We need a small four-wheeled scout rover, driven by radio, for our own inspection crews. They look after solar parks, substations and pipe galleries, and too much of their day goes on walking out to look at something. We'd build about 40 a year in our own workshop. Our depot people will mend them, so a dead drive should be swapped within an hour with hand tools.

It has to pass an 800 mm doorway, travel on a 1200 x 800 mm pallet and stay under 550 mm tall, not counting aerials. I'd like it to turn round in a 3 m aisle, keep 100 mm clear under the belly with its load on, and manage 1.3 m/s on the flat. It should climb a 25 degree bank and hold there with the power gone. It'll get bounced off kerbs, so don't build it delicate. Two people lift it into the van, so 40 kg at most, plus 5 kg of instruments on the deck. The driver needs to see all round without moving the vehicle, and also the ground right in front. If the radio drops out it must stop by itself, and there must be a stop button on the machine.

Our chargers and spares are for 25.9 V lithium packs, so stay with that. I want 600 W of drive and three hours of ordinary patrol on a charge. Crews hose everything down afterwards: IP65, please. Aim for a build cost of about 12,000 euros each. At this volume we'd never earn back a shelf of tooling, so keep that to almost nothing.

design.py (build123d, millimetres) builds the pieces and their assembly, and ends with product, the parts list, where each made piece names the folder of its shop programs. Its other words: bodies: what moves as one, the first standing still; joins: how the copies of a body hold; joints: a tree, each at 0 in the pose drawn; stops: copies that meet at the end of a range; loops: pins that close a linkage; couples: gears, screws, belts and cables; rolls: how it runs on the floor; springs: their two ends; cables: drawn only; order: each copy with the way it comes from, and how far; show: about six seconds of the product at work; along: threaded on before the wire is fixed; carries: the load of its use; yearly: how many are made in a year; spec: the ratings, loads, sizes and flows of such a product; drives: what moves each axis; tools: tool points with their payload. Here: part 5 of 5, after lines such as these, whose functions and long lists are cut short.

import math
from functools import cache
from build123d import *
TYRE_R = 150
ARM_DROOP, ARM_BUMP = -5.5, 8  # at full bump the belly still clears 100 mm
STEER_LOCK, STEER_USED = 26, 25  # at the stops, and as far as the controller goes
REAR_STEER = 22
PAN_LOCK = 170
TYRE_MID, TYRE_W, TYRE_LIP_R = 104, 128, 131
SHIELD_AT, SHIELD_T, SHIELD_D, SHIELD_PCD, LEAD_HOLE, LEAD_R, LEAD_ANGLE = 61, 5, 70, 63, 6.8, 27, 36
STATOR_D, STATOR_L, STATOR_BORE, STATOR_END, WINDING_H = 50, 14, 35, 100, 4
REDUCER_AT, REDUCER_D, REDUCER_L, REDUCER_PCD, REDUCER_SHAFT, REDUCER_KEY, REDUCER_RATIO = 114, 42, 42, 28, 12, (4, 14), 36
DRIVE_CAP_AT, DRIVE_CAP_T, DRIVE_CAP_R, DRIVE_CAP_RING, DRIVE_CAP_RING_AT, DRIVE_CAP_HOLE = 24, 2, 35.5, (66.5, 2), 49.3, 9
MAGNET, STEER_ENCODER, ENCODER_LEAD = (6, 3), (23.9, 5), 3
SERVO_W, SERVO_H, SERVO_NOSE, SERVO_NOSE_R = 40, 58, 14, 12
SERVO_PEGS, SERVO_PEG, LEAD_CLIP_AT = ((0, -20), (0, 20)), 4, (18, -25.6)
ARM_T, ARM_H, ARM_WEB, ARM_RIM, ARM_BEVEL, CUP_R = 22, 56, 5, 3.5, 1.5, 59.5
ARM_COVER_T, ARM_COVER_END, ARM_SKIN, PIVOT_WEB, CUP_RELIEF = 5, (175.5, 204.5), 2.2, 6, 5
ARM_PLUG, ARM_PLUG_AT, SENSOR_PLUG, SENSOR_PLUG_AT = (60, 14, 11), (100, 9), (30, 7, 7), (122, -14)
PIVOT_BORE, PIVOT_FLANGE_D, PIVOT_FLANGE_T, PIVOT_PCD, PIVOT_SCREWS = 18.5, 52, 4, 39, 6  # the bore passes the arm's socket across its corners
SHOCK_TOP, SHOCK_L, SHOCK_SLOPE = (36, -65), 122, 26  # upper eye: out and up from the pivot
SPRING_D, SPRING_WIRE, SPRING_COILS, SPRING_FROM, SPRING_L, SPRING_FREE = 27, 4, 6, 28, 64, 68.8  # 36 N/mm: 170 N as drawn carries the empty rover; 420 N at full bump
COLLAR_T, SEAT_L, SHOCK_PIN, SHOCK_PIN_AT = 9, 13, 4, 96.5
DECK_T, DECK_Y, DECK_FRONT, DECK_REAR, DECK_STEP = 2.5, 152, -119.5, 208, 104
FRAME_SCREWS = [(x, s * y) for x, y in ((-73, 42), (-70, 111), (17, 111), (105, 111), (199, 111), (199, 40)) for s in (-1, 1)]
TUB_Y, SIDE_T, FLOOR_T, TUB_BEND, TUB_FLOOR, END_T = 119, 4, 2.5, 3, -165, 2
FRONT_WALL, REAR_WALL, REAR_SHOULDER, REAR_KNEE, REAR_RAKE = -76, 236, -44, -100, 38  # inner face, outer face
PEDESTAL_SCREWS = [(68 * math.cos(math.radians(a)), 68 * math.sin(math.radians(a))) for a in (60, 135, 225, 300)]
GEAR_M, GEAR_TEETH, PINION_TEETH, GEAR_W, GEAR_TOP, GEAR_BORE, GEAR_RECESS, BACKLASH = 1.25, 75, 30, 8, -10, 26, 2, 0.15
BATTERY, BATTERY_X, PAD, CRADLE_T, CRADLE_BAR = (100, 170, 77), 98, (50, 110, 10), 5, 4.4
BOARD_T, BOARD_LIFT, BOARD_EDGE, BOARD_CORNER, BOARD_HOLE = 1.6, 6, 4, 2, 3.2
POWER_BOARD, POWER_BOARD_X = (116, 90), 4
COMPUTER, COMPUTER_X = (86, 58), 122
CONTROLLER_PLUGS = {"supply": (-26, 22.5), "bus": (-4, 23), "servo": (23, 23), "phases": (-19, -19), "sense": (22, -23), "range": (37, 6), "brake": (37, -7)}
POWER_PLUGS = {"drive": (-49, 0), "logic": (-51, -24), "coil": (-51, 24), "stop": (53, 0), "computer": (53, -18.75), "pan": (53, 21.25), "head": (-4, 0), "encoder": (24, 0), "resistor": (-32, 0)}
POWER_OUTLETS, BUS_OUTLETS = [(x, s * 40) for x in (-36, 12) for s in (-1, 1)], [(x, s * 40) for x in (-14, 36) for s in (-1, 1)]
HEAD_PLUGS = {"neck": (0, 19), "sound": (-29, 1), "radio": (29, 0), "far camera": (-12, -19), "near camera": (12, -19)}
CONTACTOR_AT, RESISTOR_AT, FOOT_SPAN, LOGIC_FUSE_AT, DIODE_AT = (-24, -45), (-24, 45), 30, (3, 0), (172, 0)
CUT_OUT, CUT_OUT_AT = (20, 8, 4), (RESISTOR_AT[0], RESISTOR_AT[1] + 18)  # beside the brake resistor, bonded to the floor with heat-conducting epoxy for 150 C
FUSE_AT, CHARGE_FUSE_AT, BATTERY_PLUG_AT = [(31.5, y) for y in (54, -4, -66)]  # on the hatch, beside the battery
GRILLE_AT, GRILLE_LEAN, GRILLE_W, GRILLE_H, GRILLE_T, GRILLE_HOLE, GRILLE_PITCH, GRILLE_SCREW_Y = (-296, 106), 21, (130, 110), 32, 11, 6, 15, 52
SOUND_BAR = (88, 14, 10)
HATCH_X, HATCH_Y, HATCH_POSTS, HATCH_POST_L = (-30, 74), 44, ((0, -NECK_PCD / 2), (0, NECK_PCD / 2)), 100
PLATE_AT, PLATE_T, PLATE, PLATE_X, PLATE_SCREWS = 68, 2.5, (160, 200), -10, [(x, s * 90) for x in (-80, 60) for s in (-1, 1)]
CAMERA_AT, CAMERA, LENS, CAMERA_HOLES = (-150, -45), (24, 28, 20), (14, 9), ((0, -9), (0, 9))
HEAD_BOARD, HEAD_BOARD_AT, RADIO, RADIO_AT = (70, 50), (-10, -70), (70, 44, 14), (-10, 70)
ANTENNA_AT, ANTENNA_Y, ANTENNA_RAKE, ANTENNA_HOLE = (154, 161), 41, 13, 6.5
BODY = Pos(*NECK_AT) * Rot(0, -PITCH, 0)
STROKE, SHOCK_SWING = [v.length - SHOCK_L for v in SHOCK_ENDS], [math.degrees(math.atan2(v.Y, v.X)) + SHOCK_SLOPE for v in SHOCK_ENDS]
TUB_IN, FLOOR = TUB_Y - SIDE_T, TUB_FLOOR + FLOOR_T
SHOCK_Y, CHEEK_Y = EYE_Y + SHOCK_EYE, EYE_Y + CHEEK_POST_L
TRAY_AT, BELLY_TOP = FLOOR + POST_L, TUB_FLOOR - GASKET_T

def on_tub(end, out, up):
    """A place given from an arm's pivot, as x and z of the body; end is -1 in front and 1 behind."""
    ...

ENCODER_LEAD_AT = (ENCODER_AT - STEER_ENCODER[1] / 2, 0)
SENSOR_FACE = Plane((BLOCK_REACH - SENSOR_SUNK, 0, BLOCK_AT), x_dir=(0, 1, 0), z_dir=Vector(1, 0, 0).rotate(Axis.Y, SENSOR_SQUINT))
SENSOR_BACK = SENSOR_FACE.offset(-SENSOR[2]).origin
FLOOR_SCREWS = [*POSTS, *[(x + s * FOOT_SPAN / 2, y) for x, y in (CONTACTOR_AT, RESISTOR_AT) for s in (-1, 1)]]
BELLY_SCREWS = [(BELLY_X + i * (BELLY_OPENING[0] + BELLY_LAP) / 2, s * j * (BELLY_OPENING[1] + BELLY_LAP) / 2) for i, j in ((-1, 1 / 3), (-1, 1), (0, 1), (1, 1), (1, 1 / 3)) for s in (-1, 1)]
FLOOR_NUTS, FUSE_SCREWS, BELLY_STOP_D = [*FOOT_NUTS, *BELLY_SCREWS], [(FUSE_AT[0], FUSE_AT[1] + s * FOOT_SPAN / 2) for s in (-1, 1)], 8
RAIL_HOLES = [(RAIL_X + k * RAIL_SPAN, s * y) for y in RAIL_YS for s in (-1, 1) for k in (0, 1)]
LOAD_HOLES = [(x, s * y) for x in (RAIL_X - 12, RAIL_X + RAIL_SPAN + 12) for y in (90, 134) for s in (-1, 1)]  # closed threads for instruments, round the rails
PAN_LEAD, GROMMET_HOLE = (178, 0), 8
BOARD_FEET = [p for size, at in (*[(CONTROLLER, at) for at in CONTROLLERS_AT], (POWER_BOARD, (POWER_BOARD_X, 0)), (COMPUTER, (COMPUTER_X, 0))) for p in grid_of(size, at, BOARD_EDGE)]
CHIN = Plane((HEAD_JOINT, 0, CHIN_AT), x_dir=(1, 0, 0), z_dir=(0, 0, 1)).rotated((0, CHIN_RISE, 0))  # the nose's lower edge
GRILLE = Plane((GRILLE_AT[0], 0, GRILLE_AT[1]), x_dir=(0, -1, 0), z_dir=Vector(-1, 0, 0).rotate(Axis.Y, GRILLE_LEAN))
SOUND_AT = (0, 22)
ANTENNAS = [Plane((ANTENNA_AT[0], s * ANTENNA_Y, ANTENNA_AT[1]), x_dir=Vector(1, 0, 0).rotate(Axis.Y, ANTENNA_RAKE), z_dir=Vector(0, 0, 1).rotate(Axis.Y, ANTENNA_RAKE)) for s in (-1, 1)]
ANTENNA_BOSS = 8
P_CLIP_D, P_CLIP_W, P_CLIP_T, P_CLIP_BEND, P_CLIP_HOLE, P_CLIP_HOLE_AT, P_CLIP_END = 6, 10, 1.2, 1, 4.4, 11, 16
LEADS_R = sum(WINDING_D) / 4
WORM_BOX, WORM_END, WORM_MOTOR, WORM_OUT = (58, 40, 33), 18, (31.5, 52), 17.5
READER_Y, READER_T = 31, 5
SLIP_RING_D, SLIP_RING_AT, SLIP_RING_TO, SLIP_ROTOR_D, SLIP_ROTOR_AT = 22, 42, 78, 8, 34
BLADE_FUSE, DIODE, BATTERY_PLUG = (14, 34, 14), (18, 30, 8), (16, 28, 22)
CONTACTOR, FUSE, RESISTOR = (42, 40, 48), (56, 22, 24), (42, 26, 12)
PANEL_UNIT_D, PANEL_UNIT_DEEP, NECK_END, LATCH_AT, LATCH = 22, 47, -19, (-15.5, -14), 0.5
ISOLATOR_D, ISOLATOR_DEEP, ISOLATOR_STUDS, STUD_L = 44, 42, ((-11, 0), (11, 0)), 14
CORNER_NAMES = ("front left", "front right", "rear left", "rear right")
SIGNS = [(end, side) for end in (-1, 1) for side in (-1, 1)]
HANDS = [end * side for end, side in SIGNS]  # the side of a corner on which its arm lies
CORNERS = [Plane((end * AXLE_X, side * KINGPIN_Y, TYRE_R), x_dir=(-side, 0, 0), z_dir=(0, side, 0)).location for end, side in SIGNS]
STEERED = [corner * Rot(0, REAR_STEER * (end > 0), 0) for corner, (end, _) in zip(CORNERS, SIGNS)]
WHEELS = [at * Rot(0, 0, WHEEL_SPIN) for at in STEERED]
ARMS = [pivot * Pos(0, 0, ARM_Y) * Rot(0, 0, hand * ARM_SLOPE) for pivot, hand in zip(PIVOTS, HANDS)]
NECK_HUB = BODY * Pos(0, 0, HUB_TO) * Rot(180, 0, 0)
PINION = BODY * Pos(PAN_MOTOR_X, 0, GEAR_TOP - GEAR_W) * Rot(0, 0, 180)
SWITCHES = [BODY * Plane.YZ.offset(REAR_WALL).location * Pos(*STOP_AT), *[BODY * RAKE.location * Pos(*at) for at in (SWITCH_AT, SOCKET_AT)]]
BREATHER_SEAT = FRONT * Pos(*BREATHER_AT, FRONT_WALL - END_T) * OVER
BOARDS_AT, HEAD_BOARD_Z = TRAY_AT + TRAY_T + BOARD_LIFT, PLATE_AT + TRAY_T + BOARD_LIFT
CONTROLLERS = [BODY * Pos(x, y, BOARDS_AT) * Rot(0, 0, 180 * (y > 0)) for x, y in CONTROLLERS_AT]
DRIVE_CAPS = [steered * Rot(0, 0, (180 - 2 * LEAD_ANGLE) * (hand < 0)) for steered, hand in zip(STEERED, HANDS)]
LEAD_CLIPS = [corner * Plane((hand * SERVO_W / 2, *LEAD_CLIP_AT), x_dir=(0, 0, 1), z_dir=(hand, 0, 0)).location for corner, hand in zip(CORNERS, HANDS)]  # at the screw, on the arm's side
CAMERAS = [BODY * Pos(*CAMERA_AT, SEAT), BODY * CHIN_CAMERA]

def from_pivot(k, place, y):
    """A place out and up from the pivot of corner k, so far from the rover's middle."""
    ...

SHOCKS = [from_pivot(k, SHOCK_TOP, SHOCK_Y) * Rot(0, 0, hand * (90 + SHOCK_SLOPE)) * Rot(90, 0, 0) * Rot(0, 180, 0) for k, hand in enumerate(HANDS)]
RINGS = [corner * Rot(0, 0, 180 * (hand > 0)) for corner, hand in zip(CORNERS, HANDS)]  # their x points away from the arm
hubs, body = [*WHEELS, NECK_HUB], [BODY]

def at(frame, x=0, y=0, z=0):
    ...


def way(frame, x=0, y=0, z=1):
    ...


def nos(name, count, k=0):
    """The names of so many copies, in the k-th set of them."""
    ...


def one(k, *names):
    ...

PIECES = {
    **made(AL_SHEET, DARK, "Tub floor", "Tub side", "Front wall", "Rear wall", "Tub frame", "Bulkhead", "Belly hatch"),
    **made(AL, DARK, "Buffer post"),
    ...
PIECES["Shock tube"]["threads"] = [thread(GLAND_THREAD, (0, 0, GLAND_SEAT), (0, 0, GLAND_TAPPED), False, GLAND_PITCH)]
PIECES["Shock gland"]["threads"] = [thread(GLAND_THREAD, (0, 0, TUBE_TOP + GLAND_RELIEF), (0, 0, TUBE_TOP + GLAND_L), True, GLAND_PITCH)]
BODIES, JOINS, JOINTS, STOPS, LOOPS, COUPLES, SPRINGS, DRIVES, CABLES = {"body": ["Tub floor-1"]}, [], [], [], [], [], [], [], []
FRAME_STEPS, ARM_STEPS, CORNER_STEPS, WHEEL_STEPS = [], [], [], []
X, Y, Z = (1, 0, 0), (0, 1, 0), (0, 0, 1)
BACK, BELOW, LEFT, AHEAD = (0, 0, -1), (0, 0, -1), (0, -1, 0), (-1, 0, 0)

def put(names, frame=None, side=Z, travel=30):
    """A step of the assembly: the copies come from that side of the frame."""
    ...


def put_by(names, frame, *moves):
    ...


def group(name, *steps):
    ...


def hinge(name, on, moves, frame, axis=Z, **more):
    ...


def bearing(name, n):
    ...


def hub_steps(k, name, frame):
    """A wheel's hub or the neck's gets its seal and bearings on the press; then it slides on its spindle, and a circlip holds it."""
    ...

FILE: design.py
for k, name in enumerate(CORNER_NAMES):
    (end, side), hand, corner, steered, shock = SIGNS[k], HANDS[k], CORNERS[k], STEERED[k], SHOCKS[k]
    front, pair = end < 0, (2 * k + 1, 2 * k + 2)
    beam, cover = (f"{piece} {'AB'[hand > 0]}-{1 + (end > 0)}" for piece in ("Arm", "Arm cover"))
    ring = f"{'Front' if front else 'Rear'} knuckle ring-{k % 2 + 1}"
    sensor, eye_bolt = one(k, "Range sensor") * front, f"Shock bolt-{k + 5}" if front else f"Cheek bolt-{k - 1}"
    sensor_plugs, wall = one(k, "Sensor socket", "Sensor plug") * front, f"Tub side-{k % 2 + 1}"
    swing, steering, wheel, rotor, rod, tube = (f"{name} {link}" for link in ("arm", "steering", "wheel", "rotor", "shock rod", "shock tube"))
    BODIES |= {
        swing: [beam, cover, ring, *sensor, *sensor_plugs, *one(k, "Pivot shaft", "Pivot shim", "Pivot circlip", "Pivot grommet", "Arm socket", "Arm plug", "Shock bolt", "Shock washer", "Wiper", "Knuckle cap"),
                *one(k, "Carrier", "Servo case", "Lead clip", "Clip screw", "Steering encoder"), *nos("Pivot screw", PIVOT_SCREWS, k), *nos("Knuckle socket", 2, k), *nos("Cover screw", 2, k), *nos("Cover dowel", 4, k),
                *nos("Ring screw", 4, k), *nos("Carrier screw", 4, k), *nos("Servo screw", 4, k), *nos("Kingpin bearing outer", 2, k)],
        steering: [*one(k, "Ball", "Servo output", "Upper kingpin", "Lower kingpin", "Drum", "Spindle", "Stator", "Windings", "Hall board", "End shield", "Brake body", "Encoder", "Reducer housing", "Hub circlip", "Spindle spacer"),
                   *one(k, "Clutch ring", "Steering magnet", "Drive cap", "Drive cap ring", "Drive grommet"), *nos("Kingpin bearing inner", 2, k), *nos("Spindle screw", 6, k), *nos("Motor bearing outer", 2, k),
                   *nos("Shield screw", 3, k), *nos("Brake screw", 3, k), *nos("Reducer screw", 4, k), *nos("Hub bearing inner", 2, k)],
        wheel: [*one(k, "Tyre", "Rim", "Wheel cover", "Centre cap", "Drive flange", "Flange ring", "Drive key", "Reducer output", "Hub", "Hub seal", "Hub spacer"), *nos("Hub bearing outer", 2, k),
                *nos("Wheel screw", 5, k), *nos("Cap screw", 4, k)],
        rotor: [*one(k, "Motor shaft", "Rotor", "Brake disc", "Brake key", "Encoder magnet", "Reducer sun"), *nos("Motor bearing inner", 2, k)],
        rod: [*one(k, "Shock rod", "Shock piston", "Spring seat", "Shock pin"), *nos("Piston clip", 2, k)],
        tube: [*one(k, "Shock tube", "Shock gland", "Gland ring"), *nos("Rod ring", 2, k)],
    }
    JOINS += [[*one(k, a, b), "glue"] for a, b in (("Tyre", "Rim"), ("Stator", "Spindle"), ("Rotor", "Motor shaft"), ("Encoder magnet", "Motor shaft"), ("Steering magnet", "Lower kingpin"), ("Steering encoder", "Carrier"))]
    JOINS += [[*one(k, a, b), "press"] for a, b in (("Hub seal", "Hub"), ("Shock pin", "Shock rod"), ("Shock pin", "Spring seat"), ("Pivot grommet", "Pivot shaft"), ("Buffer", "Buffer post"), ("Lower kingpin", "Ball"),
                                                    ("Clutch ring", "Ball"), ("Clutch ring", "Upper kingpin"))]
    JOINS += [*[[copy, beam, "glue"] for copy in (f"Arm socket-{k + 1}", *sensor_plugs[:1])], *[[copy, ring, "glue"] for copy in (f"Wiper-{k + 1}", *sensor)], [f"Buffer post-{k + 1}", wall, "weld"]]
    JOINS += [*[[f"Knuckle cap-{k + 1}", copy, "snap"] for copy in nos("Knuckle socket", 2, k)], *[[copy, beam, "press"] for copy in nos("Cover dowel", 4, k)]]
    JOINS += [[f"Pivot housing-{k + 1}", wall, "glue"], [*one(k, "Drive flange", "Hub"), "glue"]]  # flange sealant, which parts by hand; the screws carry these joints
    JOINS += [[f"{a}-{n}", f"{b}-{k + 1}", "press"] for n in pair for a, b in (("Motor bearing inner", "Motor shaft"), ("Hub bearing outer", "Hub"), ("Kingpin bearing outer", "Carrier"), ("Pivot bush", "Pivot housing"))]
    turned_by = REAR_STEER * (end > 0)
    JOINTS += [
        hinge(swing, "body", swing, ARMS[k], (0, 0, -hand), range=[ARM_DROOP, ARM_BUMP], holds_by="load"),  # the ground lifts it against its spring
        hinge(steering, swing, steering, corner, Y, range=[-STEER_LOCK - turned_by, STEER_LOCK - turned_by]),
        hinge(wheel, steering, wheel, steered * Pos(0, 0, TYRE_MID), (0, 0, -side)),
        hinge(rotor, steering, rotor, steered * Pos(0, 0, STATOR_END), (0, 0, -side)),
        hinge(rod, "body", rod, from_pivot(k, SHOCK_TOP, SHOCK_Y), (0, 0, -hand), range=[round(a, 2) for a in SHOCK_SWING]),
        {"name": tube, "type": "slide", "on": rod, "moves": tube, "at": at(shock, z=SHOCK_PIN_AT), "axis": way(shock), "range": [round(s, 2) for s in STROKE]},
    ]
    STOPS += [{"joint": swing, "at": angle, "between": [beam, f"Buffer-{k + 1}"]} for angle in (ARM_DROOP, ARM_BUMP)]
    STOPS += [{"joint": steering, "at": s * STEER_LOCK - turned_by, "between": [f"Ball-{k + 1}", beam]} for s in (-1, 1)]
    LOOPS += [{"between": [tube, swing], "at": at(shock, z=SHOCK_L), "axis": way(corner)}]
    COUPLES += [{"follows": rotor, "drive": wheel, "ratio": REDUCER_RATIO, "between": one(k, "Reducer sun", "Reducer output"), "unit": True}]
    SPRINGS += [{"copy": f"Shock spring-{k + 1}", "from": [tube, at(shock, z=SPRING_FROM)], "to": [rod, at(shock, z=SPRING_FROM + SPRING_L)]}]
    DRIVES += [{"joint": wheel, "by": one(k, "Stator", "Rotor"), "rated": 12, "peak": 15, "speed": 570, "brake": True},
               {"joint": steering, "by": one(k, "Servo case", "Servo output"), "rated": 12, "peak": 18, "speed": 45, "brake": True}]

    FRAME_STEPS += [
        put(one(k, "Buffer post"), corner, Z, 10),
        group(f"{name} pivot", put(one(k, "Pivot housing")), put(f"Pivot bush-{pair[0]}", corner, BACK, 25), put(one(k, "Pivot ring"), corner, Z, 25), put(f"Pivot bush-{pair[1]}", corner, Z, 25)),
        put_by(f"@{name} pivot", BODY, (0, -side * 30, 0), (-end * 50, 0, 0), (0, 0, 120)), put(nos("Housing screw", PIVOT_SCREWS, k), corner, Z, 15), put(one(k, "Buffer"), corner, Z, 20),
        put(one(k, "Pivot shaft"), corner, Z, 60), *[put_by(copy, BODY, (0, -side * 15, 0), (-end * 50, 0, 0), (0, 0, 120)) for copy in one(k, "Pivot shim", "Pivot circlip", "Pivot grommet")]]
    cheek = [put(f"Shock washer-{k + 7}", corner, Z, 20), put(one(k - 2, "Cheek spacer", "Cheek post"), corner, Z, 20), put(one(k - 2, "Shock cheek"), corner, Z, 20), put(f"Cheek bolt-{k + 1}", corner, Z, 60),
             *[put_by(copy, BODY, (0, -side * 15, 0), (-50, 0, 0), (0, 0, 150)) for copy in one(k - 2, "Post seal", "Post nut")]] * (not front)
    cover_off = put_by(cover, BODY, (0, side * 5.5, 0), (130, 0, 0) if front else (0, 0, 20), (0, side * 30, 0))  # back through the bulkhead, or up past the cheek; the corner stays on
    ARM_STEPS += [
        group(f"{name} gland", put(one(k, "Shock gland")), put(f"Rod ring-{pair[0]}", shock, Z, 10), put(one(k, "Gland ring"), shock, Z, 10)),
        group(f"{name} rod", put(one(k, "Shock rod")), put(f"@{name} gland", shock, Z, 90), put(f"Piston clip-{pair[0]}", shock, Y, 12), put(one(k, "Shock piston"), shock, Z, 70), put(f"Piston clip-{pair[1]}", shock, Y, 12)),
        group(f"{name} shock", put(one(k, "Shock tube")), put(f"Rod ring-{pair[1]}", shock, BACK, 40), put(one(k, "Shock spring"), shock, Z, 110), put(one(k, "Spring seat"), shock, Z, 45),
              put(f"@{name} rod", shock, BACK, 90), put(one(k, "Shock pin"), shock, Y, 30)),
        group(f"{name} beam", put(beam), put(nos("Cover dowel", 4, k), corner, Z, 15)),
        put(f"Shock washer-{k + 5}", corner, Z, 20), put(f"@{name} shock", corner, Z, 40), put(f"@{name} beam", corner, Z, 40), put(nos("Pivot screw", PIVOT_SCREWS, k), corner),
        put(one(k, "Shock washer"), corner, LEFT, 20), put(one(k, "Shock bolt"), corner, BACK, 40), put(nos("Knuckle socket", 2, k), corner, BACK, 15), put([f"Arm socket-{k + 1}", *sensor_plugs[:1]], corner, Z, 20),
        *cheek, put(eye_bolt, corner, Z, 60), put_by(one(k, "Shock nut"), BODY, (0, -side * 12, 0), (end * 10, 0, 0), (0, 0, -60))]
    straightened = {"turn": {"at": at(corner), "axis": way(corner, *Y), "angle": -turned_by}} if turned_by else {}
    CORNER_STEPS += [
        put(ring, corner, Z, 20), put(nos("Ring screw", 4, k), corner, Z, 50), put(one(k, "Wiper"), corner, Z, 15), *[put(copy, RINGS[k] * SENSOR_FACE.location, Z, 25) for copy in sensor],
        *[put(copy, corner, Z, 20) for copy in sensor_plugs[1:]],
        group(f"{name} rotor", put(one(k, "Motor shaft")), put(one(k, "Rotor"), steered, Z, 45), put(bearing("Motor", pair[1]), steered, Z, 25), put(bearing("Motor", pair[0]), steered, BACK, 40)),
        group(f"{name} drive", put(one(k, "Spindle")), put(one(k, "Reducer housing", "Reducer sun", "Reducer output"), steered, Z, 50), put(nos("Reducer screw", 4, k), steered, BACK, 80),
              put(one(k, "Stator", "Windings", "Hall board"), steered, BACK, 65), put(f"@{name} rotor", steered, BACK, 85), put(one(k, "End shield"), steered, BACK, 40), put(nos("Shield screw", 3, k), steered, BACK, 30),
              put_by(one(k, "Brake key"), steered, (0, 3, 0), (0, 0, -30)), put(one(k, "Brake body", "Brake disc"), steered, BACK, 35), put(one(k, "Encoder magnet"), steered, BACK, 10), put(one(k, "Encoder"), steered, BACK, 10),
              put(nos("Brake screw", 3, k), steered, BACK, 40),
              group(f"{name} drive cap", put(one(k, "Drive cap")), put(one(k, "Drive cap ring"), steered, Z, 15), put(one(k, "Drive grommet"), steered, BACK, 10)), put(f"@{name} drive cap", steered, BACK, 35)),
        group(f"{name} lower kingpin", put(one(k, "Lower kingpin")), put(one(k, "Steering magnet"), corner, Y, 10)),
        group(f"{name} ball", put(one(k, "Ball")), put(f"@{name} lower kingpin", corner, Y, 120), put(one(k, "Clutch ring"), corner, Y, 15)),
        group(f"{name} corner", put(one(k, "Carrier")), put(one(k, "Steering encoder"), corner, LEFT, 15), put(one(k, "Servo case", "Servo output"), corner, Z, 60), put(nos("Servo screw", 4, k), corner, BACK, 20),
              put(one(k, "Lead clip"), LEAD_CLIPS[k], Z, 15), put(one(k, "Clip screw"), LEAD_CLIPS[k], Z, 15), put(bearing("Kingpin", pair[0]), corner, Y, 10), put(bearing("Kingpin", pair[1]), corner, LEFT, 10),
              {**put_by(f"@{name} ball", corner, (0, -6, 0), (0, 0, 60)), **straightened}, put(one(k, "Upper kingpin"), corner, Y, 40),
              put(one(k, "Drum"), steered, Z, 20), put(f"@{name} drive", steered, Z, 90), put(nos("Spindle screw", 6, k), steered, Z, 70),
              *hub_steps(k, name, steered), put(one(k, "Drive key"), WHEELS[k], X, 10), put(one(k, "Drive flange"), steered, Z, 30)),
        put(f"@{name} corner", corner, Z, 90), put(nos("Carrier screw", 4, k), corner, BACK, 25), put(one(k, "Knuckle cap"), corner, BACK, 15),
        put(one(k, "Arm plug"), corner, Z, 20), cover_off, put(nos("Cover screw", 2, k), corner, Z, 15)]
    WHEEL_STEPS += [
        group(f"{name} wheel", put(one(k, "Rim")), put(one(k, "Tyre"), steered, Z, 130)), put(f"@{name} wheel", steered, Z, 140), put(nos("Wheel screw", 5, k), steered, Z, 30),
        group(f"{name} cover", put(one(k, "Wheel cover")), put(one(k, "Flange ring"), steered, BACK, 20)), put(f"@{name} cover", steered), put(one(k, "Centre cap"), steered, Z, 15), put(nos("Cap screw", 4, k), steered, Z, 20)]

SEALED = (FLOOR_SCREWS, FRAME_SCREWS, RAIL_HOLES, PEDESTAL_SCREWS, HATCH_POSTS, BELLY_SCREWS, FUSE_SCREWS)
SEALS = iter(nos("Screw seal", sum(map(len, SEALED))))
FLOOR_SEALS, DECK_SEALS, RAIL_SEALS, PEDESTAL_SEALS, HATCH_SEALS, BELLY_SEALS, FUSE_SEALS = ([next(SEALS) for _ in screws] for screws in SEALED)
BODIES |= {
    "head": [*one(0, "Neck spindle", "Pan gear", "Pan encoder ring", "Neck grommet", "Slip ring housing", "Head shell", "Nose", "Chin", "Tail", "Grille", "Sound bar", "Head plate", "Head board", "Radio"),
             *one(0, "Head gasket", "Window band", "Window frame", "Lid", "Hatch"), *one(4, "Hub circlip", "Spindle spacer"), *nos("Hub bearing inner", 2, 4), *HATCH_SEALS,
             *[c for name in ("Gear screw", "Chin screw", "Camera screw", "Plate screw", "Neck screw", "Head standoff", "Head board screw") for c in nos(name, 4)],
             *[c for name in ("Tail screw", "Grille screw", "Camera", "Antenna", "Antenna nut", "Radio screw", "Hatch post", "Hatch ring", "Hatch screw") for c in nos(name, 2)]],
    "pan pinion": one(0, "Pan pinion", "Pan shaft", "Pinion screw"),
    "stop button": ["Stop head-1"],
    "isolator": ["Isolator knob-1"],
}
JOINS += [[*one(0, a, b), how] for a, b, how in (
    ("Front wall", "Tub floor", "weld"), ("Rear wall", "Tub floor", "weld"), ("Tub frame", "Front wall", "weld"), ("Tub frame", "Rear wall", "weld"), ("Battery cradle", "Belly hatch", "glue"),
    ("Charge fuse", "Belly hatch", "glue"), ("Battery socket", "Belly hatch", "glue"), ("Charge diode", "Tub floor", "glue"), ("Logic fuse", "Tub floor", "glue"), ("Thermal cut-out", "Tub floor", "glue"),
    ("Floor guard", "Tub floor", "glue"), ("Battery pad", "Tray", "glue"), ("Pan encoder ring", "Neck spindle", "glue"), ("Pan encoder reader", "Deck", "glue"), ("Nose", "Head shell", "glue"),
    ("Sound bar", "Nose", "glue"), ("Stop contacts", "Stop body", "snap"), ("Neck grommet", "Neck spindle", "press"),
    ("Slip ring housing", "Neck grommet", "press"), ("Window frame", "Window band", "glue"), ("Lid", "Window band", "glue"))]
JOINS += [[side, wall, "weld"] for side in nos("Tub side", 2) for wall in one(0, "Tub floor", "Front wall", "Rear wall", "Tub frame")]
JOINS += [["Rear housing-1", copy, "snap"] for copy in nos("Deck socket", 4)]
JOINS += [["Hub-5", "Deck-1", "glue"], ["Pan gearbox-1", "Deck-1", "glue"]]  # flange sealant, as at the pivots
JOINS += [[copy, f"{sheet}-1", "press"] for name, count, sheet in (("Floor nut", len(FLOOR_NUTS), "Tub floor"), ("Wall nut", 4, "Front wall"), ("Deck nut", len(LOAD_HOLES), "Deck"), ("Standoff", len(BOARD_FEET), "Tray"), ("Head standoff", 4, "Head plate"))
          for copy in nos(name, count)]  # they clinch themselves into the sheet
JOINS += [[copy, "Hub-5", "press"] for copy in ("Hub seal-5", *nos("Hub bearing outer", 2, 4))]
JOINTS += [hinge("pan", "body", "head", BODY, range=[-PAN_LOCK, PAN_LOCK]), hinge("pan pinion", "body", "pan pinion", PINION),
           {"name": "stop button", "type": "slide", "on": "body", "moves": "stop button", "at": at(SWITCHES[0]), "axis": way(SWITCHES[0], *BACK), "range": [0, 6]},
           hinge("isolator", "body", "isolator", SWITCHES[1], range=[0, 90], holds_by=["Isolator knob-1", "Isolator body-1"])]
COUPLES += [{"follows": "pan pinion", "drive": "pan", "ratio": -GEAR_TEETH / PINION_TEETH, "between": ["Pan pinion-1", "Pan gear-1"]}]
DRIVES += [{"joint": "pan", "by": ["Pan gearbox-1", "Pan shaft-1"], "rated": 4, "peak": 8, "speed": 60, "brake": False}]

# Electrics
#   Battery 25.9 V, 20 Ah, 40 A, on the belly hatch: 40 A fuse, battery plug, 100 A isolator, then two ways. Its lead has a loop that lets the hatch down.
#   Charging, 8 A: socket, ideal diode, battery plug, 10 A fuse, the pack's protection board. The diode keeps the socket's contacts dead.
#   Drive rail 25.9 V, 40 A, 47 A for seconds: contactor, power board, a 15 A fuse for each of four motor controllers of 9 A rated and 11 A peak.
#     Only the bridges hang on it, and they are off while the power board charges it through 100 ohm, 1 s before the contactor closes.
#     Above 30.5 V a comparator on the power board puts the 2.2 ohm brake resistor across it, 420 W for a stop and 200 W downhill, whether the pack is there or not.
#     The tub's floor takes that heat for a short time only: at 70 C a cut-out beside the resistor drops the safe rail, and the rover stands on its brakes until it has cooled and is armed again.
#   Steering rail: drive rail, a switch on the power board that closes after the contactor, a 2 A resettable fuse for each servo.
#   Logic rail 25.9 V, 1.4 A: isolator, 5 A fuse, a 2 A fuse on the power board. It feeds each controller's own 12 V for the gates and 5 V for encoder, Hall and range sensors.
#   Safe rail 25.9 V, 1.3 A: the 5 A fuse, a 2 A fuse of its own, the stop button's two contacts with the thermal cut-out between them, the watchdog's transistor. It feeds the contactor's coil and, through 0.5 A resettable fuses, the four wheel brakes.
#     When it drops, the wheel brakes close, and the servos' brakes as they lose their rail.
#   12 V, 2 A from the power board: computer, head board, radio. The head board makes 5 V for cameras and sound.
#   CAN joins the power board, controllers, servos, range sensors and computer. Each plug that carries it off a board has a 36 V TVS array beside it.
#   Each corner has one 8 mm hybrid cable from its controller's plugs, through the pivot, to a socket under the arm's cover. That socket passes the pivot's bore; a slit grommet closes it.
#     The corner's plug has two tails: 6 mm to wheel motor, Hall sensors, encoder and brake; 4 mm with steering rail and CAN to the servo, which also reads the steering encoder.
#     The 6 mm tail is threaded bare through its grommet and wired on the bench. It is clipped under the skirt's sweep, and a free loop takes up the steering.
#     In front, a 3 mm lead with 5 V and CAN leaves the hybrid cable's jacket for the range sensor's own plug, so the corner comes off alone.
#   Pan motor: the power board's bridge on the drive rail, 2.5 A stalled.   Pan encoder: the power board.
#   Cameras, sound bar and radio: the head board, which 12 V and USB reach through the slip ring in the neck.   Antennas: the radio, by coaxial leads.
#   The three leads from the deck have loops of 120 mm, and are plugged in with the deck held above the tub.
def cable(d, colour, *legs):
    """Each leg is a body, a frame and points in it; the cable runs on from each point toward the next."""
    points = [(body, Vector(*at(frame, *p))) for body, frame, *places in legs for p in places]
    heading = lambda n: sum(((b[1] - a[1]).normalized() for a, b in zip(points[max(n - 1, 0):n + 1], points[max(n - 1, 0) + 1:n + 2])), Vector()).normalized()
    return {"d": d, "finish": f"{colour} rubber", "through": [[body, [round(v, 2) for v in p], [round(v, 3) for v in heading(n)]] for n, (body, p) in enumerate(points)]}


def plug(body, board_at, place, rise=12):
    """A leg that leaves a board's socket upward."""
    return body, board_at, (*place, BOARD_T), (*place, BOARD_T + rise)


def into(leg):
    return (*leg[:2], *leg[:1:-1])


POWER, HEAD_PCB = BODY * Pos(POWER_BOARD_X, 0, BOARDS_AT), BODY * Pos(*HEAD_BOARD_AT, HEAD_BOARD_Z)
in_tub = lambda *points: ("body", BODY, *points)
in_head = lambda *points: ("head", BODY, *points)

for k, name in enumerate(CORNER_NAMES):
    (end, side), hand, swing, steering = SIGNS[k], HANDS[k], f"{name} arm", f"{name} steering"
    socket = lambda key: plug("body", CONTROLLERS[k], CONTROLLER_PLUGS[key])
    mirrored = lambda body, frame, sign, *points: (body, frame, *[(sign * x, y, z) for x, y, z in points])
    px, pz = on_tub(end, 0, 0)
    junction = in_tub((px - end * 50, side * 62, -38))
    in_arm = lambda *points: mirrored(swing, ARMS[k], -hand, *points)
    in_knuckle, in_drive = (lambda *points, body=body, frame=frame: mirrored(body, frame, hand, *points) for body, frame in ((swing, CORNERS[k]), (steering, STEERED[k])))
    in_cap = lambda *points: (steering, DRIVE_CAPS[k] * Rot(0, 0, LEAD_ANGLE), *points)
    (x0, x1), y, z = (ARM_PLUG_AT[0] + s * ARM_PLUG[0] / 2 for s in (-1, 1)), ARM_PLUG_AT[1], ARM_WEB + ARM_PLUG[2] / 2
    flank, clip_z = SERVO_W / 2, LEAD_CLIP_AT[1] - P_CLIP_HOLE_AT
    clip_x = flank + P_CLIP_T + P_CLIP_D / 2
    jacket = [junction, in_tub((px - end * 24, side * 44, (pz - 38) / 2 - 4)), in_arm((0, 0, -72), (0, 0, -56), (0, 0, -40), (-3.5, 0, -10), (3, 0, 6.5), (20, 0, 12.6), (44, 4, 11.5))]
    CABLES += [
        cable(8, "black", *jacket, in_arm((x0, y, z))),
        cable(6, "black", in_arm((x1, y - 3, z), (145, 3.5, 10), (165, -2, 9), (192, -3, 8.2)),
              in_knuckle((28.5, 36.5, -37.8), (clip_x, LEAD_CLIP_AT[0] + 5, clip_z), (clip_x, LEAD_CLIP_AT[0] - 5, clip_z), (25, -3, -32.5), (26, -10.5, -19), (26, -6, -6)),
              in_drive((24, 11, 9)), in_cap((LEAD_R, 0, DRIVE_CAP_AT - 2), (LEAD_R, 0, 45), (LEAD_R, 0, SHIELD_AT + 3))),
        cable(3, "red", in_cap((LEAD_R - 1, 0, SHIELD_AT + 3), (LEAD_R - 3, 0, 71), (LEADS_R, 0, STATOR_END - STATOR_L - WINDING_H - 1))),
        cable(1.5, "red", in_cap((LEAD_R, -2, 36), (LEAD_R, -8, 42), (20, -11, 46))),
        cable(1.5, "grey", in_cap((LEAD_R, 2, 29), (LEAD_R - 2, 8, 30), (20, 11, 32))),
        cable(4, "black", in_arm((x1, y + 3, 8), (145, 9, 7.5), (165, 3.3, 7.2), (194, 3, 7.2)), in_knuckle((20, 46, -38.8), (-4, 46.5, -38.8), (-22, 40, -38), (-31, 26, -34), (-29, 14, -27), (-flank, 10, -24))),
        cable(2, "grey", in_knuckle((-STEER_ENCODER[0] / 2, *ENCODER_LEAD_AT), (-18, *ENCODER_LEAD_AT), (-24.5, -26, -4), (-25, -19, -9), (-flank, -15, -12))),
        *[cable(d, colour, socket(key), junction) for key, d, colour in (("phases", 5, "black"), ("servo", 4, "black"), ("sense", 2.5, "grey"), ("brake", 2.5, "red"))],
        cable(5, "red", plug("body", POWER, POWER_OUTLETS[k]), into(socket("supply"))),
        cable(4, "grey", plug("body", POWER, BUS_OUTLETS[k], 18), into(socket("bus"))),
    ]
    if end < 0:
        (x0, x1), y, z = (SENSOR_PLUG_AT[0] + s * SENSOR_PLUG[0] / 2 for s in (-1, 1)), SENSOR_PLUG_AT[1], ARM_SKIN + SENSOR_PLUG[2] / 2
        CABLES += [cable(3, "grey", socket("range"), *jacket, in_arm((66, -1.5, 9), (91, -2.5, 8), (101, -8, 7), (x0, y, z))),
                   cable(3, "grey", in_arm((x1, y, z), (150, -11, 10), (165, -6, 14.5), (194, 2, 14)),
                         in_knuckle((22, 50, -34), (0, 55, -34), (-38, 40, -36), (-53, 15, -34), (-55, 4, -24), (-64, 0, SENSOR_BACK.Z - 2), (-SENSOR_BACK.X, 0, SENSOR_BACK.Z)))]
(cx, cy), (rx, ry), (fx, fy), (lx, ly), (bx, by), HALF_SPAN, PACK_X = CONTACTOR_AT, RESISTOR_AT, FUSE_AT, LOGIC_FUSE_AT, BATTERY_PLUG_AT, FOOT_SPAN / 2, BATTERY_X - BATTERY[0] / 2
COIL_TOP, RESISTOR_TOP, FUSE_TOP, PLUG_TOP = FLOOR + CONTACTOR[2] + 5, FLOOR + RESISTOR[2] + 5, BELLY_TOP + FUSE[2] + 5, BELLY_TOP + 2 * BATTERY_PLUG[2]
LOGIC_Z, CHARGE_Z, DIODE_Z, TERMINALS = FLOOR + BLADE_FUSE[2] / 2, BELLY_TOP + BLADE_FUSE[2] / 2, FLOOR + DIODE[2] / 2, REAR_WALL - PANEL_UNIT_DEEP
FUSE_ENDS, PLUG_SIDE = [CHARGE_FUSE_AT[1] + s * BLADE_FUSE[1] / 2 for s in (-1, 1)], by + BATTERY_PLUG[1] / 2
round_pack = lambda s, z: [(36, s * 93, z), (80, s * 98, z), (140, s * 98, z), (159, s * 84, z)]
over_tray = lambda y: [(-45, y, -100), (-68, y, -92), (-67, y, -64)]
stud = lambda n, *way_there: ("body", SWITCHES[1], *way_there, (*ISOLATOR_STUDS[n], -ISOLATOR_DEEP - 10))
CABLES += [
    cable(5, "red", in_tub((PACK_X, 76, -110), (37, 74, -114), (fx, fy + HALF_SPAN + 1, -126), (fx, fy + HALF_SPAN, FUSE_TOP))),
    cable(5, "red", in_tub((fx, fy - HALF_SPAN, FUSE_TOP), (fx - 2, fy - 26, -122), (fx - 4, -4, -128), (fx - 4, -34, -149), (fx - 4, PLUG_SIDE, -152))),
    cable(5, "black", in_tub((PACK_X, -22, -118), (38, -28, -126), (fx + 4, -38, -146), (fx + 4, PLUG_SIDE, -152))),
    cable(2.5, "red", in_tub((PACK_X, 20, -138), (38, 22, -143), (fx, 22, -155), (fx, FUSE_ENDS[1], CHARGE_Z))),
    cable(2.5, "red", in_tub((fx, FUSE_ENDS[0], CHARGE_Z), (fx, PLUG_SIDE, CHARGE_Z))),
    cable(5, "red", in_tub((bx, by - 8, PLUG_TOP), (bx - 4, by - 4, -104), (18, -44, -94), (20, 0, -95), (6, 16, -102), (2, -10, -110), (8, -60, -112), *round_pack(-1, -112)), stud(0, (-24, -4, -ISOLATOR_DEEP - 12))),
    cable(5, "red", into(stud(1, (12, -16, -ISOLATOR_DEEP - 12))), in_tub((156, -50, -126), *round_pack(-1, -126)[::-1], (10, -78, -116), (cx + HALF_SPAN + 6, cy - 14, -97), (cx + HALF_SPAN, cy, COIL_TOP))),
    cable(5, "red", in_tub((cx - HALF_SPAN, cy, COIL_TOP), (cx - HALF_SPAN - 4, cy + 10, -96), *over_tray(-14)[1:]), into(plug("body", POWER, (POWER_PLUGS["drive"][0], -4), 16))),
    cable(5, "black", in_tub((bx, by + 8, PLUG_TOP), (bx + 2, by + 16, -104), (36, -10, -96), (34, 50, -98), (14, 66, -102), (-4, 44, -104), (-22, 14, -102), *over_tray(6)), into(plug("body", POWER, (POWER_PLUGS["drive"][0], 4), 16))),
    cable(4, "black", in_tub((bx + 4, by, PLUG_TOP), (bx + 8, by + 6, -110), (42, -20, -104), (42, 50, -104), (40, 80, -108), *round_pack(1, -120)[1:], (164, 50, -140), (DIODE_AT[0], 28, DIODE_Z + 2), (DIODE_AT[0], DIODE[1] / 2, DIODE_Z))),
    cable(4, "black", in_tub((DIODE_AT[0], -DIODE[1] / 2, DIODE_Z), (166, -27, -148), (160, -14, -132), (166, 18, -116)), ("body", SWITCHES[2], (-8, 0, -36), (0, 0, -END_T - 13.5))),
    cable(2.5, "red", in_tub((cx + HALF_SPAN, cy, COIL_TOP), (cx + 25, cy + 2, -104), (lx + 2, ly - 32, -126), (lx, ly - 28, LOGIC_Z + 4), (lx, ly - BLADE_FUSE[1] / 2, LOGIC_Z))),
    cable(2.5, "red", in_tub((lx, ly + BLADE_FUSE[1] / 2, LOGIC_Z), (lx - 3, ly + 26, LOGIC_Z + 8), (-14, 14, -132), (-30, -8, -112), *over_tray(-24)[1:]), into(plug("body", POWER, POWER_PLUGS["logic"]))),
    cable(2.5, "blue", in_tub((cx, cy + CONTACTOR[1] / 2, -130), (cx - 6, 0, -122), *over_tray(24)), into(plug("body", POWER, POWER_PLUGS["coil"]))),
    *[cable(3, "red", in_tub((rx + s * HALF_SPAN, ry, RESISTOR_TOP), (rx + s * 10, ry - 4, -122), *over_tray(36 + 3 * s), (-50, 22 + 3 * s, -44)), into(plug("body", POWER, (POWER_PLUGS["resistor"][0], POWER_PLUGS["resistor"][1] + 2.5 * s), 18))) for s in (-1, 1)],
    cable(3, "yellow", in_tub((TERMINALS, 0, -62), (174, 0, -46), (120, 0, -42), (70, 0, -46)), into(plug("body", POWER, POWER_PLUGS["stop"]))),
    cable(3, "yellow", in_tub((CUT_OUT_AT[0] + CUT_OUT[0] / 2, CUT_OUT_AT[1], FLOOR + CUT_OUT[2] / 2), (-2, 66, -156), (12, 80, -134), *round_pack(1, -108), (157, 56, -118), (160, 26, -102), (175, 6, -91), (TERMINALS, 0, -88))),
    cable(4, "grey", plug("body", POWER, POWER_PLUGS["computer"]), in_tub((68, -14, -58), (COMPUTER_X - COMPUTER[0] / 2, -8, BOARDS_AT + 9))),
    cable(3, "red", plug("body", POWER, POWER_PLUGS["pan"]), in_tub((80, 34, -38), (140, 62, -30), (176, 60, -28), (140, 26, -34), (150, -6, -34), (174, -2, -26), (*PAN_LEAD, -12), (*PAN_LEAD, 6), (174, 6, 15), (165, 10.4, WORM_BOX[2] / 2))),
    cable(2, "grey", plug("body", POWER, POWER_PLUGS["encoder"]), in_tub((50, 24, -40), (74, 60, -28), (50, 84, -22), (8, 76, -16), (0, 56, -8), (0, 48, -5), (0, READER_Y + 4, -DECK_T - 1.5))),
    cable(5, "black", plug("body", POWER, POWER_PLUGS["head"], 10), in_tub((14, -8, -48), (44, -26, -40), (62, -4, -38), (44, 18, -36), (16, 8, -36), (2, 1, -24), (0, 0, -6), (0, 0, SLIP_ROTOR_AT))),
    cable(5, "black", in_head((0, 0, SLIP_RING_TO), (-2, -6, 100), (-10, -30, 110)), into(plug("head", HEAD_PCB, HEAD_PLUGS["neck"], 16))),
    cable(4, "grey", plug("head", HEAD_PCB, HEAD_PLUGS["radio"]), in_head((46, -35, 96), (50, 30, 90), (40, 66, 80), (RADIO_AT[0] + RADIO[0] / 2, RADIO_AT[1], 78))),
    cable(3, "grey", plug("head", HEAD_PCB, HEAD_PLUGS["sound"]), in_head((-100, -50, 112), (-200, -34, 128)), ("head", BODY * GRILLE.location, (SOUND_AT[0] + 30, SOUND_AT[1] + 2, -40), (SOUND_AT[0] + 30, SOUND_AT[1], -GRILLE_T - SOUND_BAR[2]))),
    cable(3, "black", plug("head", HEAD_PCB, HEAD_PLUGS["far camera"]), in_head((-60, CAMERA_AT[1] - 20, 130), (-112, CAMERA_AT[1], 160)), ("head", CAMERAS[0], (CAMERA[0] / 2, 0, CAMERA[2] / 2))),
    cable(3, "black", plug("head", HEAD_PCB, HEAD_PLUGS["near camera"]), in_head((-50, -70, 122), (-120, -24, 128)), ("head", CAMERAS[1], (CAMERA[0] / 2 + 16, 0, CAMERA[2] / 2 + 6), (CAMERA[0] / 2, 0, CAMERA[2] / 2))),
    *[cable(2.5, "black", in_head((RADIO_AT[0] + 25, RADIO_AT[1] + s * 12, PLATE_AT + PLATE_T + RADIO[2]), (30, RADIO_AT[1] + s * 10, 105), (115, s * ANTENNA_Y + 10, 118)),
            ("head", BODY * plane.location, (0, 0, -28), (0, 0, -ANTENNA_BOSS - 4))) for s, plane in zip((-1, 1), ANTENNAS)],
]

ORDER = [
    put("Tub floor-1"), put(nos("Floor nut", len(FLOOR_NUTS)), BODY), put("Tub side-1", BODY, LEFT), put("Tub side-2", BODY, Y),
    group("front wall", put("Front wall-1"), put(nos("Wall nut", 4), BODY, X, 10)), put("@front wall", BODY, Z, 170), put("Rear wall-1", BODY, X, 60), put("Tub frame-1", BODY),
    group("breather", put("Breather-1"), put("Breather ring-1", BREATHER_SEAT, BACK, 10)), put("@breather", BREATHER_SEAT, Z, 15), put("Breather nut-1", BREATHER_SEAT, BACK, 15),
    *FRAME_STEPS, *ARM_STEPS, put_by("Fascia-1", BODY, (-10, 0, 0), (0, 0, -180)), put_by("Bulkhead-1", BODY, (-3, 0, 0), (0, 0, 170)), put(nos("Bulkhead screw", 4), BODY, AHEAD, 60),
    put(one(0, "Stop body", "Stop head"), SWITCHES[0]), *[put_by(copy, BODY, (-65, 0, 0), (0, 0, 100)) for copy in one(0, "Stop nut", "Stop contacts")],
    put(one(0, "Isolator body", "Isolator knob"), SWITCHES[1], Z, 60), put_by("Isolator nut-1", SWITCHES[1], (0, 0, -70), (0, 90, -70)),
    put_by("Charge socket-1", SWITCHES[2], (0, 0, -70), (0, 90, -70)), put("Socket nut-1", SWITCHES[2]), put("Socket cap-1", SWITCHES[2]),
    put([*one(0, "Contactor", "Brake resistor", "Thermal cut-out", "Logic fuse", "Charge diode"), *nos("Tray post", 4)], BODY, Z, 180), put(FLOOR_SEALS, BODY, BELOW, 10), put(nos("Floor screw", 8), BODY, BELOW, 15), put("Floor guard-1", BODY, BELOW, 20),
    group("tray", put("Tray-1"), put(nos("Standoff", len(BOARD_FEET)), BODY, BELOW, 15), put("Battery pad-1", BODY, BELOW, 10),
          put([*nos("Motor controller", 4), *one(0, "Power board", "Computer")], BODY), put(nos("Board screw", len(BOARD_FEET)), BODY)),
    put("@tray", BODY, Z, 120), put(nos("Tray screw", 4), BODY, Z, 100),
    group("neck", put("Neck spindle-1"), *hub_steps(4, "neck", NECK_HUB), put("Neck clamp ring-1", BODY, BELOW, 20)),
    group("deck", put("Deck-1"), put(nos("Deck nut", len(LOAD_HOLES)), BODY, BELOW, 15), put(nos("Rail", 4), BODY), put(RAIL_SEALS, BODY, BELOW, 10), put(nos("Rail screw", 8), BODY, BELOW), put("Pan encoder reader-1", BODY, BELOW),
          put(["Lead grommet-1", *nos("Deck socket", 4)], BODY), put("@neck", BODY), put(nos("Neck hub screw", 5), BODY, BELOW),
          put(one(0, "Pan gearbox", "Pan motor", "Pan shaft"), BODY), put(nos("Pan motor screw", 4), BODY, BELOW), put("Pan pinion-1", BODY, BELOW), put_by("Pinion screw-1", BODY, (-19, 0, 0), (0, 0, -30)),
          put("Pan encoder ring-1", BODY, BELOW), put("Pan gear-1", BODY, BELOW), put(nos("Gear screw", 4), BODY, BELOW), put("Pedestal-1", BODY, Z, 80),
          put(PEDESTAL_SEALS, BODY, BELOW, 10), put(nos("Pedestal screw", 4), BODY, BELOW), put("Neck grommet-1", BODY, Z, 20), put(one(0, "Slip ring housing", "Slip ring rotor"), BODY, Z, 60)),
    put("Deck gasket-1", BODY), put(nos("Gasket stop", len(FRAME_SCREWS)), BODY), put("@deck", BODY), put(DECK_SEALS, BODY, Z, 10), put(nos("Deck screw", len(FRAME_SCREWS)), BODY), put("Rear housing-1", BODY, Z, 70),
    *CORNER_STEPS, put("Left panel-1", BODY, LEFT, 100), put("Right panel-1", BODY, Y, 100), put(nos("Panel top screw", 4), BODY), put(nos("Panel foot screw", 4), BODY, BELOW),
    group("nose", put("Nose-1"), put("Grille-1", BODY * GRILLE.location), put(nos("Grille screw", 2), BODY * GRILLE.location, BACK, 15), put("Sound bar-1", BODY * GRILLE.location, BACK, 15),
          put("Camera-1", BODY), put(nos("Camera screw", 2), BODY, BELOW), group("chin", put("Chin-1"), put("Camera-2", CAMERAS[1], X, 30), put(nos("Camera screw", 2, 1), CAMERAS[1], BACK, 15)),
          put("@chin", BODY, BELOW, 60), put(nos("Chin screw", 4), BODY * CHIN.location, BELOW)),
    group("head plate", put("Head plate-1"), put(nos("Head standoff", 4), BODY, BELOW, 15), put(one(0, "Head board", "Radio"), BODY), put(nos("Head board screw", 4), BODY), put(nos("Radio screw", 2), BODY, BELOW)),
    group("head", put("Head shell-1"), put(nos("Antenna", 2), BODY * ANTENNAS[0].location), put(nos("Antenna nut", 2), BODY * ANTENNAS[0].location, BACK, 10), put("@nose", BODY, AHEAD),
          put("Tail-1", BODY, BELOW, 90), put(nos("Tail screw", 2), BODY, BELOW),
          put("@head plate", BODY, Z, 120), put(nos("Plate screw", 4), BODY, Z, 110)),
    put("@head", BODY), put(nos("Neck screw", 4), BODY, Z, 110), put(nos("Hatch post", 2), BODY, Z, 110),
    put("Head gasket-1", BODY),
    group("canopy", put("Window band-1"), put("Window frame-1", BODY, Z, 40), put("Lid-1", BODY, Z, 40)), put("@canopy", BODY, Z, 40),
    put(nos("Hatch ring", 2), BODY), put("Hatch-1", BODY), put(HATCH_SEALS, BODY), put(nos("Hatch screw", 2), BODY),
    *WHEEL_STEPS,
    group("battery", put("Belly hatch-1"), put("Battery cradle-1", BODY, Z, 10), put(one(0, "Battery", "Fuse", "Charge fuse", "Battery socket"), BODY, Z, 15), put(FUSE_SEALS, BODY, BELOW, 10),
          put(nos("Fuse screw", 2), BODY, BELOW, 15), put("Belly gasket-1", BODY, Z, 90), put(nos("Belly stop", len(BELLY_SCREWS)), BODY, Z, 10), put("Battery plug-1", BODY)),
    put("@battery", BODY, BELOW, 90), put(BELLY_SEALS, BODY, BELOW, 10), put(nos("Belly screw", len(BELLY_SCREWS)), BODY, BELOW, 15),
]

every = lambda link, front, rear=None: {f"{name} {link}": front if end < 0 or rear is None else rear for name, (end, _) in zip(CORNER_NAMES, SIGNS)}
drive = lambda mm: {"roll": mm, **{f"{name} wheel": round(math.degrees(mm / TYRE_R)) for name in CORNER_NAMES[2:]}}
product = {
    "name": "Four-wheeled scout rover",
    "yearly": 40,
    "pieces": PIECES, "bodies": BODIES, "joins": JOINS, "joints": JOINTS, "stops": STOPS, "loops": LOOPS, "couples": COUPLES, "springs": SPRINGS, "drives": DRIVES, "cables": CABLES, "order": ORDER,
    "tools": [{"on": "Deck-1", "at": at(BODY), "payload_kg": 5}],
    "carries": [{"on": nos("Rail", 4), "newtons": 50}],
    "rolls": {"along": [-1, 0, 0], "wheels": [[f"{name} wheel", f"Tyre-{k + 1}"] for k, name in enumerate(CORNER_NAMES[:2])]},
    "show": [{"move": {**every("steering", 0, -REAR_STEER), "pan": 60}, "seconds": 1},
             {"move": {**drive(500), "pan": -115}, "seconds": 2},
             {"move": {**every("steering", STEER_USED, -STEER_USED - REAR_STEER), **every("arm", ARM_BUMP), "pan": 0}, "seconds": 1},
             {"move": {**every("steering", 0, -REAR_STEER), **every("arm", 0), "pan": 70}, "seconds": 1},
             {"move": {**drive(0), "pan": 0}, "seconds": 1.5}],
    "spec": {"grams": 30000, "volts": 25.9, "watts": 600, "ip": 65},
}
